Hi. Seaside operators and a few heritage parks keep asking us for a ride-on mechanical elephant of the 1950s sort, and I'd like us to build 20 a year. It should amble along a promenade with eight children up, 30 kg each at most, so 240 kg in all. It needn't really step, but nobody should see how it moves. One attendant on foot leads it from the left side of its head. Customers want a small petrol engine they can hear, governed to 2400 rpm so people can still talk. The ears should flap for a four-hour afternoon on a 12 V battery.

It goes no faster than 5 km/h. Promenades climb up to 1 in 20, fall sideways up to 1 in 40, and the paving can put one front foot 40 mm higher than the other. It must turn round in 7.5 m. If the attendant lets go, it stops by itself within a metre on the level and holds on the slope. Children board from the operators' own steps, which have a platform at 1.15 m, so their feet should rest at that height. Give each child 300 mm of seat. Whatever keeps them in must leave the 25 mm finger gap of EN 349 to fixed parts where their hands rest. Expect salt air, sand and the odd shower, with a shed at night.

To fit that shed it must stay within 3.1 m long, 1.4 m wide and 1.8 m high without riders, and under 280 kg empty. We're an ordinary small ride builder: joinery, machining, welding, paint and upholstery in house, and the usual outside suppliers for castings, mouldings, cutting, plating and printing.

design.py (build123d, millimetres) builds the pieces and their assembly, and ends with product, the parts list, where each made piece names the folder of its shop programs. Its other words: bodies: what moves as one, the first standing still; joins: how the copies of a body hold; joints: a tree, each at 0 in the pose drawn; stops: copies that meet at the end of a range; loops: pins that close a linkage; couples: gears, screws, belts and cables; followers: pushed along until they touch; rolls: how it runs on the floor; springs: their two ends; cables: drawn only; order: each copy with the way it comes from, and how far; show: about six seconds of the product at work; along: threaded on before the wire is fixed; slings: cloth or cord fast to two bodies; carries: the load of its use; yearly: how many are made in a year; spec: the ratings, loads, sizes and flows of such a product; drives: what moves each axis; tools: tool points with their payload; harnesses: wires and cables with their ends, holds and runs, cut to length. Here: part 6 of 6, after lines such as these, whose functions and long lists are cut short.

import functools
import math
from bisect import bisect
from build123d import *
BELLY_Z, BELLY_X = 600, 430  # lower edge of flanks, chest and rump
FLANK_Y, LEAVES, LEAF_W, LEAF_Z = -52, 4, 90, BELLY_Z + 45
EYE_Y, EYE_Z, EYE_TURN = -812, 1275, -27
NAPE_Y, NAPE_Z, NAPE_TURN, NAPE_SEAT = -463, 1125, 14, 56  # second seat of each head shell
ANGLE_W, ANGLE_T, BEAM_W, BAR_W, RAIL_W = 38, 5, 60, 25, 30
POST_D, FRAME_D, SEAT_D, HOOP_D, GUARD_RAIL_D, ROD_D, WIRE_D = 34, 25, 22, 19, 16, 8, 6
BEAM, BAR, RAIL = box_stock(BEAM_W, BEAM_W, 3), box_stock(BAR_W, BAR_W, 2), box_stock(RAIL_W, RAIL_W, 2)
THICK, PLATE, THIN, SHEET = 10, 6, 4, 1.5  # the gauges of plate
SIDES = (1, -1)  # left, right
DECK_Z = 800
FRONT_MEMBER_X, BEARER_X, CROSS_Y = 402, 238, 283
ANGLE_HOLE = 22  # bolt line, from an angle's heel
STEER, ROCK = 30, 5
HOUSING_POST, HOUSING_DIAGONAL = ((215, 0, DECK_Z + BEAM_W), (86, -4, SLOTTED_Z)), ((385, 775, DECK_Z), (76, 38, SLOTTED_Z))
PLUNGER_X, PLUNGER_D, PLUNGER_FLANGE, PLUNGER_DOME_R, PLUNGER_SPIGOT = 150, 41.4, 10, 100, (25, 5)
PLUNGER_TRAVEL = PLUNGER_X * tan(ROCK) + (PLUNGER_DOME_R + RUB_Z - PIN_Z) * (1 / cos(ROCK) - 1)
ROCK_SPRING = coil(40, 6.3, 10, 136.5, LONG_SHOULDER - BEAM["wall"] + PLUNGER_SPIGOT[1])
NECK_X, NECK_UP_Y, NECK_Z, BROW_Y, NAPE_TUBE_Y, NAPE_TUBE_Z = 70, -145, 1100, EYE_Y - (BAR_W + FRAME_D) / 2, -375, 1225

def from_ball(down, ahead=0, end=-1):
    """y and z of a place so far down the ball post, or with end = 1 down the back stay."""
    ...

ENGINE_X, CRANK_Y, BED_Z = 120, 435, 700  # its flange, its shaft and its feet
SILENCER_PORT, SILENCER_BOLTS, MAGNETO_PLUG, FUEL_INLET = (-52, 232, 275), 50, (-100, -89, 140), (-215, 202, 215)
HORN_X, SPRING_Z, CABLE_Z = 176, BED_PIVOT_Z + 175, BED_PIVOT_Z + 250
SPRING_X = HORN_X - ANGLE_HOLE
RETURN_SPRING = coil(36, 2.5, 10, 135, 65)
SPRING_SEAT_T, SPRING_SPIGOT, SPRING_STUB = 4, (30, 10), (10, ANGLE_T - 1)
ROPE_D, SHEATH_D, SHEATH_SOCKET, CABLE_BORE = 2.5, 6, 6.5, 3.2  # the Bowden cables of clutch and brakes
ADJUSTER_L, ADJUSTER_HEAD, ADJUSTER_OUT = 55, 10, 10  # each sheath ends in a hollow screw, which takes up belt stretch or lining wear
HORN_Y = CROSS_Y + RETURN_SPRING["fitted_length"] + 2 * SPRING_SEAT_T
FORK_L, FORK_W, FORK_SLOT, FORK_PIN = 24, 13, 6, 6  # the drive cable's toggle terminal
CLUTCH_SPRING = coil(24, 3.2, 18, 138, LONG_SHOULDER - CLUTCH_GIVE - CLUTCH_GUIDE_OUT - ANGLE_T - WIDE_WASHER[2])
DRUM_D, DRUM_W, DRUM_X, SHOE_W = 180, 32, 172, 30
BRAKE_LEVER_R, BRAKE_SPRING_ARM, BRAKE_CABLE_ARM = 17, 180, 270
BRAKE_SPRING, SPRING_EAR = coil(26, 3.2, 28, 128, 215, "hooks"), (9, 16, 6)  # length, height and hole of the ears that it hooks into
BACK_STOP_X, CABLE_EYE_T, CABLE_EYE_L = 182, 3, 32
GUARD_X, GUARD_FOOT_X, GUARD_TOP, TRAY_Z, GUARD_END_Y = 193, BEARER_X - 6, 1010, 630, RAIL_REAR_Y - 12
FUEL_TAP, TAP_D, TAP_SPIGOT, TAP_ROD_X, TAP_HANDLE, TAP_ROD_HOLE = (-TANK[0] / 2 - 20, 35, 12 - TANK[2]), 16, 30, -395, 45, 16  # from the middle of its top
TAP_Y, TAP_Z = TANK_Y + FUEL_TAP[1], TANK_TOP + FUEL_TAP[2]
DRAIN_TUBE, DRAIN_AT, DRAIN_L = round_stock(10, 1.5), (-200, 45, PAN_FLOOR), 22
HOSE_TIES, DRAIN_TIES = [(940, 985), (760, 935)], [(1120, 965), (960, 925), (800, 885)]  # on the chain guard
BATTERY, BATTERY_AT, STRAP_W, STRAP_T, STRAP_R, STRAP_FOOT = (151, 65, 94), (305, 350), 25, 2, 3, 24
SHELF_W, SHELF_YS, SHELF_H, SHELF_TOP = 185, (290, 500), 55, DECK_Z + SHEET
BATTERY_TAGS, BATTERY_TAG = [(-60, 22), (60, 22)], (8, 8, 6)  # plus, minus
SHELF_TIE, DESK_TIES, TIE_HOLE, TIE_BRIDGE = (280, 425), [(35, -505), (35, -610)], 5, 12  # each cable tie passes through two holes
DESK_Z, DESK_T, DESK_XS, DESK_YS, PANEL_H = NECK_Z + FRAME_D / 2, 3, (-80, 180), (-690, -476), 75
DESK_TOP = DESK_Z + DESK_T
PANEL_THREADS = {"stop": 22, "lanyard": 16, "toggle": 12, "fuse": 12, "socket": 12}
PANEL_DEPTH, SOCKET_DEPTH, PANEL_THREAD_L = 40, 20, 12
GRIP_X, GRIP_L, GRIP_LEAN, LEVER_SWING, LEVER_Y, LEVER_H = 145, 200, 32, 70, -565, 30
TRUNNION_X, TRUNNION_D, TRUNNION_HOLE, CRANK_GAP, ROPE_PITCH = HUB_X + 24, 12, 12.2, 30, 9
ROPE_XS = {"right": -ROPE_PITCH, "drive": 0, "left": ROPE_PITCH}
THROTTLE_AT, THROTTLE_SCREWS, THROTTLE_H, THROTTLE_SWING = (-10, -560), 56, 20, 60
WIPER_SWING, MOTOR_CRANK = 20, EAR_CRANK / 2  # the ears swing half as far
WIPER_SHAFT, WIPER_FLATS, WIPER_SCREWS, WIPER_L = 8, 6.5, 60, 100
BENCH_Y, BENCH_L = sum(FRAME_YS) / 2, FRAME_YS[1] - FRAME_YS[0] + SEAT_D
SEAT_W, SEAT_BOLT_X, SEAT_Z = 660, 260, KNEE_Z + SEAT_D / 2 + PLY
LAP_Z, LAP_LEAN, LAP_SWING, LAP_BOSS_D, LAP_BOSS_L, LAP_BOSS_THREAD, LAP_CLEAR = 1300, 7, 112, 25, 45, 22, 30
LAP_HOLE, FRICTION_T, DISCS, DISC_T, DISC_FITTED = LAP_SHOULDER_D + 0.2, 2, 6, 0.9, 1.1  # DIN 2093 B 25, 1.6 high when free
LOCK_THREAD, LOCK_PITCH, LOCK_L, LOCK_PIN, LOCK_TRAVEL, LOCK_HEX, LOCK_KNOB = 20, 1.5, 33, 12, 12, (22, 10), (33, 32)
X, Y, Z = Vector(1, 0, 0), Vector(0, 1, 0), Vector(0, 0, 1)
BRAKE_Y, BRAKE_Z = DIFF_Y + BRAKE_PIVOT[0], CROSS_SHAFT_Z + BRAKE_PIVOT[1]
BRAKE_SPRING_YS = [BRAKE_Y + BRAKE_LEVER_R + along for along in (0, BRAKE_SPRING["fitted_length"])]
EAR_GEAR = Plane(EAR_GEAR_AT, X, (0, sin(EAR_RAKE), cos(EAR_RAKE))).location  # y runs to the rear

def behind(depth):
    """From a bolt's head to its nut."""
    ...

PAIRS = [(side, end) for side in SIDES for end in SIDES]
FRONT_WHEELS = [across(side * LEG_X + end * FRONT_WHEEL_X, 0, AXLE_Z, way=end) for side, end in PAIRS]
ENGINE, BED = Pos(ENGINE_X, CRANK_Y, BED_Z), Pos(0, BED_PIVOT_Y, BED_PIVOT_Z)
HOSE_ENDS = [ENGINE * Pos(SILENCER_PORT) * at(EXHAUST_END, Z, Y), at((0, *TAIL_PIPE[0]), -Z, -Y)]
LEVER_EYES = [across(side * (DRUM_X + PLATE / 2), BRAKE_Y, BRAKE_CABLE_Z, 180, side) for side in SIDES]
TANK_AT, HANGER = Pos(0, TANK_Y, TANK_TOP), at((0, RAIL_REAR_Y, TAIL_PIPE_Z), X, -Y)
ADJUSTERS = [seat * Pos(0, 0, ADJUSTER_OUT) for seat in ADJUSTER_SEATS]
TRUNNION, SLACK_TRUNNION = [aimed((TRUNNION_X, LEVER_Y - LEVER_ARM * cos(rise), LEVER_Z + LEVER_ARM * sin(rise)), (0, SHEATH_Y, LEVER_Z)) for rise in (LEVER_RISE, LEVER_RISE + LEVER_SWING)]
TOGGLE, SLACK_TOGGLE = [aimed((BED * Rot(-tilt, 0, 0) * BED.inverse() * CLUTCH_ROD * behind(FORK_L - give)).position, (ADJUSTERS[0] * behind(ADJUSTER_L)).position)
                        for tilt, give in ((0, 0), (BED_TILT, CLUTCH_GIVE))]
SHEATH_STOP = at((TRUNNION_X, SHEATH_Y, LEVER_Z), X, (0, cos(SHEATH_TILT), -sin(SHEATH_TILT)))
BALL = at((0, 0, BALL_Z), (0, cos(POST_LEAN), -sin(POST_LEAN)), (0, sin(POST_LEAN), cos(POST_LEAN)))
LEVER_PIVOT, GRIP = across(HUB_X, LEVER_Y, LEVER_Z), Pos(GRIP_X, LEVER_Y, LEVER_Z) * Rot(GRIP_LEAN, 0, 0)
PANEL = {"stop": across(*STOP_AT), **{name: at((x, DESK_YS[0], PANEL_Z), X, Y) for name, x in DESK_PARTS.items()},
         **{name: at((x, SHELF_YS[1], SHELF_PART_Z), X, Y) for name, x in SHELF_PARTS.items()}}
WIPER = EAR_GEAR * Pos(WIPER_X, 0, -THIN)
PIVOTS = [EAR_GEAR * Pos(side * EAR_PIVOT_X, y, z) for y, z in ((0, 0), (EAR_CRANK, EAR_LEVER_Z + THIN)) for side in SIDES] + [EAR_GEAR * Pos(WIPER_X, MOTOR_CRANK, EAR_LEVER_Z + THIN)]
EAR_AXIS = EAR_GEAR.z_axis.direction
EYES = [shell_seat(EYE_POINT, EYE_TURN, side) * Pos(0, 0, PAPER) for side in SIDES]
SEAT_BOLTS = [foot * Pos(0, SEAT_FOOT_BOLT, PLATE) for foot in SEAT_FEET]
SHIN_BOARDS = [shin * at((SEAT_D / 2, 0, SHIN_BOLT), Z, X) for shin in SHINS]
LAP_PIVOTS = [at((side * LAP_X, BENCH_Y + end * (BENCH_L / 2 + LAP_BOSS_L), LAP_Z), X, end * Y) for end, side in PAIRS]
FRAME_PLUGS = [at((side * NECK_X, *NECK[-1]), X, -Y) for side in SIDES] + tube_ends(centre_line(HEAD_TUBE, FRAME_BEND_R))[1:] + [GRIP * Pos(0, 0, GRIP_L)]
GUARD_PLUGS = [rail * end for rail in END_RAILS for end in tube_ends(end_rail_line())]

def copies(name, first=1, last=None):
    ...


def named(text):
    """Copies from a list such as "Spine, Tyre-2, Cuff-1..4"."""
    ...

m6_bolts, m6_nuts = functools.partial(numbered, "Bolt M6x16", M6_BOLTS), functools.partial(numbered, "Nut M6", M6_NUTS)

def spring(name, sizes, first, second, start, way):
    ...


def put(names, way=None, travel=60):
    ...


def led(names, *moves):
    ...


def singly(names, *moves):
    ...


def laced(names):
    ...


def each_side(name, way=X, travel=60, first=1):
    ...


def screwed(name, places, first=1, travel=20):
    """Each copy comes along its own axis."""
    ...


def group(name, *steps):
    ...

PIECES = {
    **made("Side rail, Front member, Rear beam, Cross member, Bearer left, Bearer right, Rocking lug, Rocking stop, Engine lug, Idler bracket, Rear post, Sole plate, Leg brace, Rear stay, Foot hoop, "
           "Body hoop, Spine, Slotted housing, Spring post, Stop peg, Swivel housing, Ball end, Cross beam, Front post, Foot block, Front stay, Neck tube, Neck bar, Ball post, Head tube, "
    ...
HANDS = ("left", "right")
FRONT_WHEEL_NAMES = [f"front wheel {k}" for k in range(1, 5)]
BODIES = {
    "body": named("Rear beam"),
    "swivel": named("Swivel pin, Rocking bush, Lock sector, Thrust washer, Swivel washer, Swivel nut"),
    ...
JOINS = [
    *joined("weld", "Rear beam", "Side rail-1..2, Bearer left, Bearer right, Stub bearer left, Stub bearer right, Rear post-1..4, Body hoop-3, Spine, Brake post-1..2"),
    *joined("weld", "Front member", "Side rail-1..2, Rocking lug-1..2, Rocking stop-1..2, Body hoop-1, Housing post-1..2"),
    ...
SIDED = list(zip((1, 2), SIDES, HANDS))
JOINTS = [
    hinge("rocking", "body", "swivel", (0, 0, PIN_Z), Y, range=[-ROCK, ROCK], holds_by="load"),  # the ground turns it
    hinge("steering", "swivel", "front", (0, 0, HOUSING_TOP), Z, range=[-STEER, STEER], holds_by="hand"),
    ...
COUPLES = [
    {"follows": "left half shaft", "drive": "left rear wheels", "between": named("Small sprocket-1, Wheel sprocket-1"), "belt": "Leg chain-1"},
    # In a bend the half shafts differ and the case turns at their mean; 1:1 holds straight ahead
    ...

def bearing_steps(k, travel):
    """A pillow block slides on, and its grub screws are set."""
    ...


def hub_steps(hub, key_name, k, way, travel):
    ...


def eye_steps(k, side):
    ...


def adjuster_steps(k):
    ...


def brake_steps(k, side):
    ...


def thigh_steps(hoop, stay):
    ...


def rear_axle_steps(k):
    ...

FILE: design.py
CHASSIS_STEPS = [
    put("Rear beam"), put("Side rail-1..2, Bearer left, Bearer right, Stub bearer left, Stub bearer right", -Y), put("Cross member, Rear post-1..4, Engine lug-1..2, Idler bracket-1..2", -Z),
    *[move for k in (1, 2) for move in thigh_steps(f"Thigh hoop-{k}", f"Rear thigh stay-{k}")],
    put("Front member, Spring post, Cable post-1..2, Brake post-1..2, Battery shelf", Z), put("Battery stop-1..2, Cable arm", Z),
    put("Rocking lug-1..2, Rocking stop-1..2, Sole plate-1..4, Case boss-1..4", -Z),
    put("Leg brace-1..2", -Y), *each_side("Inner leg brace", -X), put("Rear stay-1..4, Thigh stub-1..2", -Z), put("Foot hoop-3..4", -Z),
    put("Spine", Y), put("Slotted housing, Shield bar-1..2, Tank bar-1..2", -Z, 30), put("Housing post-1..2", -Y), *each_side("Housing diagonal"), put("Body hoop-1..3", Z), put("Hoop tab", Z), put("Tap rod lug", -Y),
    led("Heat shield", -30 * Z, 400 * Y, 700 * X), put("Tapping screw-9..12", -Z, 20),
    put("Rocking spring-1..2", -Z, 130), put("Plunger-1..2", -Z), put("Long shoulder screw-1..2", Z, 115),  # a cramp holds each plunger in while its screw is driven
]
DRIVE_STEPS = [
    *rear_axle_steps(1), *rear_axle_steps(2), led("Under tray", -165 * Y, 300 * Z, 165 * Y, 700 * X),
    group("engine", put("Engine plate"), put("Plate horn, Back stop", Z), put("Clutch guide", Y), put("Spring seat-2", -Y, 10), put(m6_bolts("horn"), Y, 20),
          put("Clutch spring", Y), put("Wide washer", Y), put("Long shoulder screw-3", Y, 115), put("Cable terminal, Terminal eye", -Y, 20),
          group("bare engine", put("Engine, Engine cowl, Crankshaft"), *hub_steps("Engine pulley", "Crank key", 5, X, 60)),
          led("@bare engine", 30 * Z, -50 * X, 300 * Z), put("Bolt M8x30-1..4", -Z), *singly("Nut M8-1, Nut M8-3", 12 * Z, -80 * Y), *singly("Nut M8-2, Nut M8-4", 12 * Z, 80 * Y)),
    put("@engine", -Z, 450), put("Plate pivot", X, 460), *each_side("Pin washer"), put("Split pin-1..2", Z, 40), put("Spring seat-1", Y, 10), put(m6_bolts("post"), -Y, 20),
    *adjuster_steps(1), *adjuster_steps(2), *adjuster_steps(3),
    put("Return spring", -X, 40),  # it is squeezed over the spigots with the plate swung back
    put("Exhaust gasket", Y), group("exhaust", put("Exhaust flange"), put("Exhaust pipe", Y)), led("@exhaust", 10 * Y, 170 * Z, 700 * X), put(m6_bolts("exhaust"), Y, 20),
    group("tail pipe", put("Tail pipe"), put("Pipe hanger", -Y, 100)), led("@tail pipe", -48 * Y, 330 * Z - 205 * Y, 80 * Z, 700 * X), put("Bolt M5x12-7..8", -Y, 20),
    led("Exhaust clamp-1", 100 * Y, 300 * Z, 700 * X), led("Exhaust clamp-2", -300 * Y, 300 * Z, 700 * X),
    group("countershaft", put("Countershaft"), *hub_steps("Small sprocket-3", "Short key-3", 3, -X, 230), *hub_steps("Large pulley", "Long key-5", 4, X, 130), *bearing_steps(7, 50), *bearing_steps(8, 50)),
    led("@countershaft", 140 * Z, 40 * Y, 700 * X), laced("V belt-1..2"),  # the endless belts are slipped under the left pillow block before it is bolted down
    group("differential", put("Differential, Half shaft-1..2"), *[move for k, side, _ in SIDED for move in (
        *bearing_steps(k + 8, 240), *hub_steps(f"Brake drum-{k}", f"Long key-{k + 5}", k + 5, side * X, 170), *bearing_steps(k + 4, 110),
        *hub_steps(f"Small sprocket-{k}", f"Short key-{k}", k, side * X, 50))]),
    led("@differential", 220 * Z, -115 * Y, 800 * X), *singly("Bolt M10x35-1..8", 60 * Z), *singly("Bolt M10x35-9..12", 200 * Z, 700 * X), *singly("Nut M10-1..12", -60 * Z),
    *[move for k, side, _ in SIDED for move in brake_steps(k, side)],
    *each_side("Idler spacer", travel=30), *[put(f"Idler sprocket-{k}, Idler ring-{k}", side * X, 30) for k, side, _ in SIDED], *each_side("Bolt M12x60", travel=65), *each_side("Nut M12", -X, 20),
    laced("Leg chain-1..2, Main chain"), led("Nut M12-5", -10 * X, 160 * Y, -300 * Z, 700 * X), led("Bolt M12x80", 110 * X, -300 * Z, 700 * X),
    put("Belt guard, Chain guard", Z, 110), *[move for k, side, _ in SIDED for move in singly(m6_bolts("guards", 2 * k - 1, 2 * k), 20 * Z, 60 * side * X)], put(m6_nuts("guards"), -Z, 20),
    *eye_steps(1, 1), *eye_steps(2, -1),
    *[move for k, side, hand in SIDED for move in (led(f"Chain case {hand}", 15 * side * X, -80 * Y, 130 * Z, -100 * Y, 600 * Z), put(m6_bolts("cases", 2 * k - 1, 2 * k), side * X, 20))],
    group("tank", put("Drip pan"), *each_side("Pan end", -X), put("Drain stub", -Z), put("Fuel tank", Z, 130)),
    led("@tank", -20 * Z, -45 * Y, 700 * X), *singly(m6_bolts("tank"), -20 * Z), *singly(m6_nuts("tank"), 10 * Z),
    put("Fuse holder, Charging socket", Y, 45), put("Panel nut-2..3", -Y, 45),
    put("Battery", Z), group("strap", put("Battery strap"), put("Battery pad", -Z, 110)), put("@strap", Z, 110), put("Bolt M5x12-1..2", Z, 15), put("Nut M5-1..2", -Z),
]
FRONT_STEPS = [
    put("Cross beam"), put("Swivel housing, Stop peg, Rub plate-1..2", Z, 90), put("Front post-1..4", -Z), *[move for k in (1, 2) for move in thigh_steps(f"Foot hoop-{k + 4}", f"Front thigh stay-{k}")],
    put("Foot block-1..2", -Z), *each_side("Front axle", travel=180), *each_side("Beam stub", Y),
    put("Neck tube-1..2", -Y), put("Neck bar-1", Y), put("Control desk, Nape bar, Stay lug", Z), led("Ball post", 30 * X, 70 * Y, 700 * Z), put("Ball end", BALL.z_axis.direction), put("Apex plate", Y),
    put("Lever lug, Outer lever lug, Stop bracket, Sheath strut", Z), put("Sheath block", Y), put("Desk bar", -Z), led("Head tube", -30 * Y, 400 * Z), put("Neck bar-2", X, 400),
    put("Brow bar", Y), *singly("Ear gusset, Ear bracket", -60 * Z), *each_side("Shell pad", first=2), put("Shell pad-1", X), put("Shell pad-4", -X),
    put("Upper trunk ring, Middle trunk ring, Lower trunk ring", -Y, 160),
    *each_side("Swivel bush", Z), put("Thrust race, Thrust washer", Z), put("Felt ring", Z),
    group("swivel pin", put("Swivel pin"), put("Lock sector", X), put("Rocking bush", Y)), put("@swivel pin", Z, 130), put("Swivel washer", -Z), put("Swivel nut", -Z, 35),
    *[put(f"Front rim-{k}, Tyre-{k}, Wheel bearings-{k}", wheel.z_axis.direction, 110) for k, wheel in enumerate(FRONT_WHEELS, 1)],
    *screwed("Axle washer", FRONT_WHEELS, travel=30), *screwed("Axle nut", FRONT_WHEELS, travel=30),
    *[move for k in (1, 2) for move in (group(f"foot hoop {k}", put(f"Foot hoop-{k}"), put(f"Front stay-{k}", Z)), put(f"@foot hoop {k}", -Z, 160))],
    put(m6_bolts("stays"), -Z, 20), *[led(nut, 12 * Z, 220 * end * Y) for nut, (_, end) in zip(named(m6_nuts("stays")), PAIRS)],
    put("Stop button", X, 45), put("Stop button nut", -X, 45), put("Lanyard switch, Ear switch", Y, 45), put("Lanyard switch nut, Panel nut-1", -Y, 45),
    group("drive lever", put("Lever hub"), *singly("Drive lever-1..2", -60 * X), put("Steering bar", X), put("Frame plug-4", GRIP.z_axis.direction),
          put("Trunnion", -X), put("Trunnion clip-1..2", -TRUNNION.x_axis.direction, 20)),
    put("@drive lever", Z), put("Long shoulder screw-4", X, 115), put("Pivot nut-7", -X, 15),
    put("Throttle base, Throttle lever", Z), put("Bolt M5x12-3..4", Z, 15), put("Nut M5-3..4", -Z), *screwed("Frame plug", FRAME_PLUGS[:3]),
    put("Wiper motor, Wiper shaft", -EAR_AXIS, 30), *singly("Bolt M5x12-5..6, Pivot washer-1..2, Motor arm, Pivot nut-6", 20 * EAR_AXIS),
    *[move for k, side, hand in SIDED for move in (group(f"{hand} ear lever", put(f"Ear lever-{k}"), put(f"Ear pad-{k}", side * X)), put(f"@{hand} ear lever", EAR_AXIS, 20))],
    put("Pivot washer-3..5", EAR_AXIS, 20), put("Tie rod", EAR_AXIS, 20), *singly("Pivot screw-1..5", 25 * EAR_AXIS), *singly("Pivot nut-1..5", -15 * EAR_AXIS),
]
SKIN_STEPS = [
    put("Front band, Rear band", Z, 800), put("Flank zip-1..2", Z, 800), put("Flank cover", Z, 800),
    *map(laced, copies("Bellows leaf", 1, LEAVES)), put("Filler collar", Z), put("Filler cap", Z), put("Tap rod", -X, 260),
    put("Rump shell", Y, 300), put("Tail", Y),     *[move for k in range(1, 5) for move in (group(f"cuff {k}", put(f"Cuff-{k}"), put(f"Fringe-{k}", Z, 160)), put(f"@cuff {k}", -Z, 160))],
    *singly("Front sleeve fore-1, Front sleeve aft-2, Rear sleeve left fore, Rear sleeve right fore", -420 * Y),
    *singly("Front sleeve aft-1, Front sleeve fore-2, Rear sleeve left aft, Rear sleeve right aft", 240 * Y),
    *[put(f"Head shell {hand}", side * X, 400) for _, side, hand in SIDED], put("Jaw shell", -Z),
    *[put(f"Trunk cover {hand}, Chest cover {hand}", side * X, 450) for _, side, hand in SIDED],
    put("Ear left, Eyelids-1", X), put("Ear right, Eyelids-2", -X), *screwed("Eye", EYES), put("Head cap", Z), put("Cap braid", Z),
]
SEAT_STEPS = [
    put("Seat rail-1"), put("Foot tube-1..4", Z), put("Shin tube-1..4", Z), put("Top tube-1..4", Z), put("Shin tube-5..8", -X), put("Foot tube-5..8", -X), put("Seat rail-2", -Z),
    put("Seat post-1..4", -Z), put("Seat foot-1..4", -Z), *each_side("Edge tube"), *each_side("End rail", Y), put("Rail upright-1..2", Y), put("Rail upright-3..4", -Y),
    put("Back pole", Z), put("Lap bar boss-1..2", Y), put("Lap bar boss-3..4", -Y), put("Lap bar sector-1..2", Y), put("Lap bar peg-1..4", Y),
    *each_side("Pole knob", Y), *screwed("Shin board", SHIN_BOARDS), put("Footboard-1..2", Z),
    group("bench", put("Seat board"), put("Backrest", Z), put("Board screw-1..4", -Z)), put("@bench", X, 700),
    put("Board bolt-1..16", Z), put("Nut M6-1..16", -Z, 15), put("End panel-1..2", X, 700), put("Board screw-5..6", Y), put("Board screw-7..8", -Y),
    *[put(f"{name}-{first}..{first + 3}", way * place.z_axis.direction, 50) for first, place in zip((17, 21), SHIN_BOARDS) for name, way in (("Board bolt", 1), ("Nut M6", -1))],
    put("Board bolt-25..28", -Y), put("Board bolt-29..32", Y), put(m6_nuts("panels", 1, 4), Y, 15), put(m6_nuts("panels", 5), -Y, 15),
    *[move for k, side, hand in SIDED for move in (group(f"{hand} lap bar", put(f"Lap bar-{k}"), put(f"Lap bar hub-{k}, Lap bar hub-{k + 2}", -Z), put(f"Lock lug-{k}", side * X)),
                                                   put(f"@{hand} lap bar", Z, 300))],
    put("Friction washer-1..4", Z, 40), *screwed("Disc spring", LAP_PIVOTS * DISCS), put("Lap bar screw-1..2", Y), put("Lap bar screw-3..4", -Y),
    put("Lock body-1, Lock pin-1", Y), put("Lock body-2, Lock pin-2", Y),
    *screwed("Guard plug", GUARD_PLUGS), put("Rail plug-1..2", Y), put("Rail plug-3..4", -Y),
]
ORDER = [
    *CHASSIS_STEPS, *DRIVE_STEPS,
    group("front unit", *FRONT_STEPS), led("@front unit", -55 * Z, -300 * Y), led("Rocking pin", -72 * Y, 450 * X), led("Pin washer-3", 40 * Y, 200 * Z), put("Split pin-3", X, 80),
    put("Back stay", X, 190), put("Bolt M10x35-13..14", X, 290), put("Nut M10-17..18", -X, 275),
    *SKIN_STEPS,
    group("seat unit", *SEAT_STEPS), put("@seat unit", Z, 600), *screwed("Bolt M10x25", SEAT_BOLTS, 9, 30), put("Nut M10-13..16", -Z, 20),
    *each_side("Side cloth"), *each_side("Cloth braid"), put("Tapping screw-1..4", X, 20), put("Tapping screw-5..8", -X, 20),
]


def via(body, place, way):
    return [body, list(place), list(way)]


def terminal(on, by, place, out, **more):
    return {"on": named(on)[0], "by": by, "at": list(place), "out": list(out), "row": list(X), **more}


def tag(on, name, offset=0, depth=PANEL_DEPTH, **more):
    return terminal(on, "solder", (PANEL[name] * Pos(0, offset, -depth)).position, -PANEL[name].z_axis.direction, row=list(PANEL[name].x_axis.direction), **more)

def battery_tag(k):
    return terminal("Battery", "spade 4.8", Vector(*BATTERY_AT, SHELF_TOP + BATTERY[2] + BATTERY_TAG[2] - 2) + BATTERY_TAGS[k] + Y * BATTERY_TAG[1] / 2, Y)


def tie(on, place, along):
    return {"tie": named(on)[0], "at": list(place), "along": list(along)}


def sheath(name, adjuster, *between):
    return [via("front", (SHEATH_STOP * Pos(ROPE_XS[name], 0, THICK)).position, SHEATH_STOP.z_axis.direction), *between, via("body", (adjuster * Pos(0, 0, ADJUSTER_HEAD)).position, Y)]


def rope(name, adjuster, body, eye):
    """From its nipple, which the grip carries in the trunnion, through its sheath, to its eye."""
    nipple, mouth = [(TRUNNION * Pos(x, 0, ROPE_XS[name])).position for x in (0, TRUNNION_D / 2)]
    return [via("drive lever", nipple, TRUNNION.x_axis.direction), via("trunnion", mouth, TRUNNION.x_axis.direction), *SHEATHS[name],
            via("body", (adjuster * behind(ADJUSTER_L)).position, Y), via(body, (eye * Pos(CABLE_EYE_L, 0)).position, -eye.x_axis.direction)]


# The sheaths cross the swivel near its axis; the right brake's passes between ball post and back stay.
SHEATHS = {"drive": sheath("drive", ADJUSTERS[0], via("front", (95, -60, 1030), Y - Z)),
           "left": sheath("left", ADJUSTERS[1], via("front", (80, 0, 1105), Y - Z / 5)),
           "right": sheath("right", ADJUSTERS[2], via("front", (0, 0, 1085), Y - X - Z / 4))}
# Each rope is threaded from its eye, and its nipple is swaged on last. The ferrules, nipples and ties of the Bowden cables are left off
CABLES = [
    {"d": ROPE_D, "finish": "steel", "through": rope("drive", ADJUSTERS[0], "toggle", TOGGLE)  # its pull goes on through fork and clutch spring to the engine plate
     + [via("clutch rod", TOGGLE.position, Y), via("engine", TOGGLE.position + Y * FORK_L / 2, Y)]},
    *[{"d": ROPE_D, "finish": "steel", "through": rope(hand, adjuster, f"{hand} brake", eye * Pos(0, 0, CABLE_EYE_T))} for hand, adjuster, eye in zip(HANDS, ADJUSTERS[1:], LEVER_EYES)],
    *[{"d": SHEATH_D, "finish": "black plastic", "through": way} for way in SHEATHS.values()],
    {"d": 5, "finish": "black plastic", "through": [via("front", (THROTTLE_AT[0] - 20, THROTTLE_AT[1], DESK_TOP + THROTTLE_H / 2), Y - X), via("front", (-55, NAPE_Y, NAPE_Z + BAR_W), Y),
                                                    via("body", (-90, 60, 1110), Y), via("engine", (ENGINE_X - 105, CRANK_Y + 10, BED_Z + 240), Y - Z / 2),
                                                    via("engine", (ENGINE_X - 105, CRANK_Y + 120, BED_Z + 215), Y)]},
]
# Supply: one 12 V 9 Ah battery, good for 6 hours; through a 5 A fuse and the ear switch it feeds the wiper motor, 1.5 A. A 2 A charger plugs into the socket behind that fuse.
# The engine has its own magneto; the stop button and the lanyard switch each earth it. The brakes are set by springs.
BESIDE = FRAME_D / 2 + 4  # the loom on a frame tube
FUEL_HOSE_D, DRAIN_HOSE_D, HOSE_SLOPE = 11, 14, Vector(0, *HOSE_TIES[1]) - Vector(0, *HOSE_TIES[0])
DRAIN_X, DRAIN_TIE_Y, DRAIN_END_Y = -BEARER_X - DRAIN_HOSE_D / 2, 650, 575
HOUSING_POST_WAY = Vector(HOUSING_POST[1]) - HOUSING_POST[0]
HARNESSES = [
    {"name": "Battery lead", "after": "Nut M5-2",
     "ends": {"plus": battery_tag(0), "fuse": terminal("Fuse holder", "solder", (PANEL["fuse"] * Pos(0, 0.25 - PANEL_THREADS["fuse"] / 2, 5 - PANEL_DEPTH)).position, Z)},
     "runs": [{"via": ["plus", 130, "fuse"], "cover": "sleeve"}], "wires": [["+12V", "plus.1", "fuse.1", "1 mm2 red flex", 2]]},
    {"name": "Loom", "after": "Nut M10-18",
     "ends": {"minus": battery_tag(1), "fuse": tag("Fuse holder", "fuse"), "socket": tag("Charging socket", "socket", depth=SOCKET_DEPTH, pitch=6),
              "switch": tag("Ear switch", "toggle", pitch=6), "motor": terminal("Wiper motor", "spade 6.3", (WIPER * Pos(0, 0, -WIPER_L)).position, -EAR_AXIS, pitch=14),
              "stop": tag("Stop button", "stop", pitch=10), "lanyard": tag("Lanyard switch", "lanyard", pitch=7),
              "magneto": terminal("Engine", "spade 6.3", (ENGINE * Pos(MAGNETO_PLUG)).position, -Y, pitch=12)},
     "holds": {"shelf": tie("Battery shelf", (*SHELF_TIE, SHELF_TOP + 3), X),
               **{name: tie("Cross member", (x, CROSS_Y - ANGLE_HOLE, DECK_Z - ANGLE_T + 3), X) for name, x in (("deck", 260), ("engine", 80))},
               "strut": tie("Housing post", HOUSING_POST_WAY * 0.12 + HOUSING_POST[0] + Y * (HOOP_D / 2 + 4), HOUSING_POST_WAY),
               "post": tie("Ball post", (BESIDE, *from_ball(290)), BALL.z_axis.direction),
               **{name: tie("Neck tube", (NECK_X - BESIDE, y, NECK_Z), Y) for name, y in (("neck", -362), ("desk", -715))},
               **{name: tie("Control desk", (*place, DESK_Z - 3.5), Y) for name, place in zip(("rear", "middle"), DESK_TIES)},
               "bar": tie("Neck bar-2", (30, EYE_Y, DESK_Z + BAR_W / 2 + BESIDE), X),
               **{name: tie("Head tube", (-BESIDE, BROW_Y, z), Z) for name, z in (("low", 1205), ("brow", 1310))}},
     "runs": [["fuse", 95, "socket"], ["minus", 130, "socket"], {"via": ["socket", 115, "shelf", 240, [215, BATTERY_AT[1], SHELF_TOP + 6], "deck", 340, "strut"], "cover": "sleeve"},
              {"via": ["magneto", 150, "engine", 365, "strut"], "cover": "sleeve"},
              {"via": ["strut", 280, "post", 365, "neck", 149, "rear", 108, "middle", 112, "desk"], "cover": "sleeve"},
              ["desk", 105, "lanyard"], ["lanyard", 105, "stop"], ["desk", 100, "switch"], ["desk", 135, "bar", 110, "low", 108, "brow", 245, "motor"]],
     "wires": [["FUSED", "fuse.1", "socket.1", "1 mm2 red flex", 2], ["GND", "minus.1", "socket.2", "1 mm2 black flex", 2], ["FUSED", "socket.1", "switch.1", "1 mm2 red flex", 1.5],
               ["EARS", "switch.2", "motor.1", "1 mm2 blue flex", 1.5], ["GND", "socket.2", "motor.2", "1 mm2 black flex", 1.5],
               *[[net, f"{start}.{pin}", f"{end}.{pin}", f"1 mm2 {colour} flex", 0.5]
                 for pin, net, colour in ((1, "STOP", "yellow"), (2, "EARTH", "brown")) for start, end in (("stop", "lanyard"), ("lanyard", "magneto"))]]},
    {"name": "Fuel hose", "after": "Nut M5-2",  # it falls all the way, on the side away from the silencer
     "ends": {"tap": terminal("Fuel tank", "fitting", (FUEL_TAP[0], TAP_Y - TAP_SPIGOT, TAP_Z), -Y), "carburettor": terminal("Engine cowl", "fitting", (ENGINE * Pos(FUEL_INLET)).position, -X, row=list(Y))},
     "holds": {name: tie("Chain guard", (-GUARD_X - (SHEET + FUEL_HOSE_D) / 2, y, z), HOSE_SLOPE) for name, (y, z) in zip(("upper", "lower"), HOSE_TIES)},
     "runs": [["tap", 385, [-205, 1075, 1100], "upper", 195, "lower", 215, "carburettor"]], "cables": [{"kind": f"black NBR fuel hose {FUEL_HOSE_D}x6", "d": FUEL_HOSE_D, "from": "tap", "to": "carburettor"}]},
    {"name": "Drain hose", "after": "Nut M5-2",
     "ends": {"pan": terminal("Drain stub", "fitting", (TANK_AT * Pos(DRAIN_AT) * behind(DRAIN_L)).position, -Z), "belly": {"by": "open", "at": [DRAIN_X, DRAIN_END_Y, BELLY_Z - 10], "out": list(Z)}},
     "holds": {**{name: tie("Chain guard", (-GUARD_X - (SHEET + DRAIN_HOSE_D) / 2, y, z), HOSE_SLOPE) for name, (y, z) in zip(("upper", "middle", "lower"), DRAIN_TIES)},
               "bearer": tie("Bearer right", (DRAIN_X, DRAIN_TIE_Y, DECK_Z - DRAIN_HOSE_D / 2), -Y)},
     "runs": [["pan", 255, "upper", 168, "middle", 168, "lower", 195, "bearer", 240, "belly"]],
     "cables": [{"kind": f"black NBR fuel hose {DRAIN_HOSE_D}x10", "d": DRAIN_HOSE_D, "from": "pan", "to": "belly"}]},
    {"name": "Exhaust hose", "after": "Exhaust clamp-2",
     "ends": {name: terminal(pipe, "fitting", end.position, end.z_axis.direction, drawn=clamp)
              for name, pipe, end, clamp in zip(("engine", "tail"), ("Exhaust pipe", "Tail pipe"), HOSE_ENDS, copies("Exhaust clamp", 1, 2))},
     "runs": [["engine", 445, "tail"]], "cables": [{"kind": "grey stainless steel exhaust hose 28x25", "d": 28, "from": "engine", "to": "tail"}]},
]

product = {
    "name": "Ride-on mechanical elephant",
    "yearly": 20,
    "pieces": PIECES,
    "bodies": BODIES,
    "joins": JOINS,
    "joints": JOINTS,
    "couples": COUPLES,
    "loops": [
        {"between": ["tie rod", "right ear"], "at": list(PIVOTS[3].position), "axis": list(EAR_AXIS)},
        {"between": ["tie rod", "motor arm"], "at": list(PIVOTS[4].position), "axis": list(EAR_AXIS), "type": "slot", "along": list(EAR_GEAR.y_axis.direction)},
    ],
    "stops": [
        *[{"joint": "rocking", "at": -side * ROCK, "between": named(f"Rub plate-{k}, Plunger-{k}")} for k, side, _ in SIDED],  # with the plunger home
        *[{"joint": f"{hand} plunger", "at": end, "between": named(pair)} for k, _, hand in SIDED
          for end, pair in ((0, f"Long shoulder screw-{k}, Front member"), (round(PLUNGER_TRAVEL, 2), f"Plunger-{k}, Rocking stop-{k}"))],
        *[{"joint": "steering", "at": side * STEER, "between": named("Stop peg, Lock sector")} for side in SIDES],
        *[{"joint": "drive lever", "at": end, "between": named("Drive lever, Control desk")} for end in (0, LEVER_SWING)],
        *[{"joint": "drive lever", "at": LEVER_SWING, "between": named(pair)}
          for pair in ("Brake lining-1, Brake drum-1", "Brake lining-2, Brake drum-2", "Back stop, Bolt M12x80", "Cable terminal, Clutch guide")],
        *[{"joint": f"{hand} lap bar", "at": end, "between": named(pair)} for k, _, hand in SIDED
          for end, pair in ((0, f"Lap bar-{k}, Lap bar peg-{k}"), (LAP_SWING, f"Lock lug-{k}, Lap bar peg-{k + 2}"))],
    ],
    "followers": [{"joint": f"{hand} plunger", "between": named(f"Plunger-{k}, Rub plate-{k}"), "toward": -1} for k, _, hand in SIDED],
    "springs": [
        spring("Return spring", RETURN_SPRING, "body", "engine", (SPRING_X, CROSS_Y + SPRING_SEAT_T, SPRING_Z), Y),
        spring("Clutch spring", CLUTCH_SPRING, "engine", "clutch rod", (SPRING_X, HORN_Y + ANGLE_T, CABLE_Z), Y),
        *[spring(f"Brake spring-{k}", BRAKE_SPRING, "body", f"{hand} brake", (side * DRUM_X, BRAKE_SPRING_YS[1], BRAKE_Z + BRAKE_SPRING_ARM), -Y) for k, side, hand in SIDED],
        *[spring(f"Rocking spring-{k}", ROCK_SPRING, "body", f"{hand} plunger", (side * PLUNGER_X, 0, DECK_Z + BEAM_W - BEAM["wall"]), -Z) for k, side, hand in SIDED],
    ],
    "cables": CABLES,
    "harnesses": HARNESSES,
    "slings": [["Chest cover left-1", "body", "front"], ["Chest cover right-1", "body", "front"], ["Ear left-1", "front", "left ear"], ["Ear right-1", "front", "right ear"]],
    "rolls": {"along": [0, -1, 0], "driven_by": "left rear wheels",
              "wheels": [[name, f"Tyre-{k}"] for k, name in enumerate(FRONT_WHEEL_NAMES, 1)] + [["left rear wheels", *copies("Rear tyre", 1, 2)], ["right rear wheels", *copies("Rear tyre", 3, 4)]]},
    "drives": [
        {"joint": "left rear wheels", "by": named("Engine, Crankshaft"), "rated": 240, "peak": 310, "speed": 400, "brake": True},  # 8 and 10.3 N m, 36:1, 85 %; for both rear feet together
        {"joint": "ears", "by": named("Wiper motor, Wiper shaft"), "rated": 2, "peak": 6, "speed": 55},
    ],
    "tools": [{"on": "Seat board-1", "at": [0, BENCH_Y, SEAT_Z], "payload_kg": 240}],  # eight children
    "carries": [{"on": named("Seat board"), "newtons": 2400}],
    "order": ORDER,
    "show": [
        {"move": {"left rear wheels": 240, "ears": WIPER_SWING, "steering": 0, "rocking": 0, "throttle": 40}, "seconds": 1.2, "steady": True},
        {"move": {"left rear wheels": 480, "ears": -WIPER_SWING, "steering": 20, "rocking": 0}, "seconds": 1.2, "steady": True},
        {"move": {"left rear wheels": 780, "ears": WIPER_SWING, "steering": -20, "rocking": 0}, "seconds": 1.5, "steady": True},
        {"move": {"left rear wheels": 900, "ears": 0, "steering": 0, "rocking": 0, "throttle": 0, "drive lever": LEVER_SWING}, "seconds": 1.2},
        {"move": {f"{hand} lock": LOCK_TRAVEL for hand in HANDS}, "seconds": 0.3},
        {"move": {f"{hand} lap bar": LAP_SWING for hand in HANDS}, "seconds": 1},
        {"move": {f"{hand} lock": 0 for hand in HANDS}, "seconds": 0.2},
    ],
    "spec": {"grams": 220000, "volts": 12, "use": "vehicle, outdoor", "rpm": 2400},
}
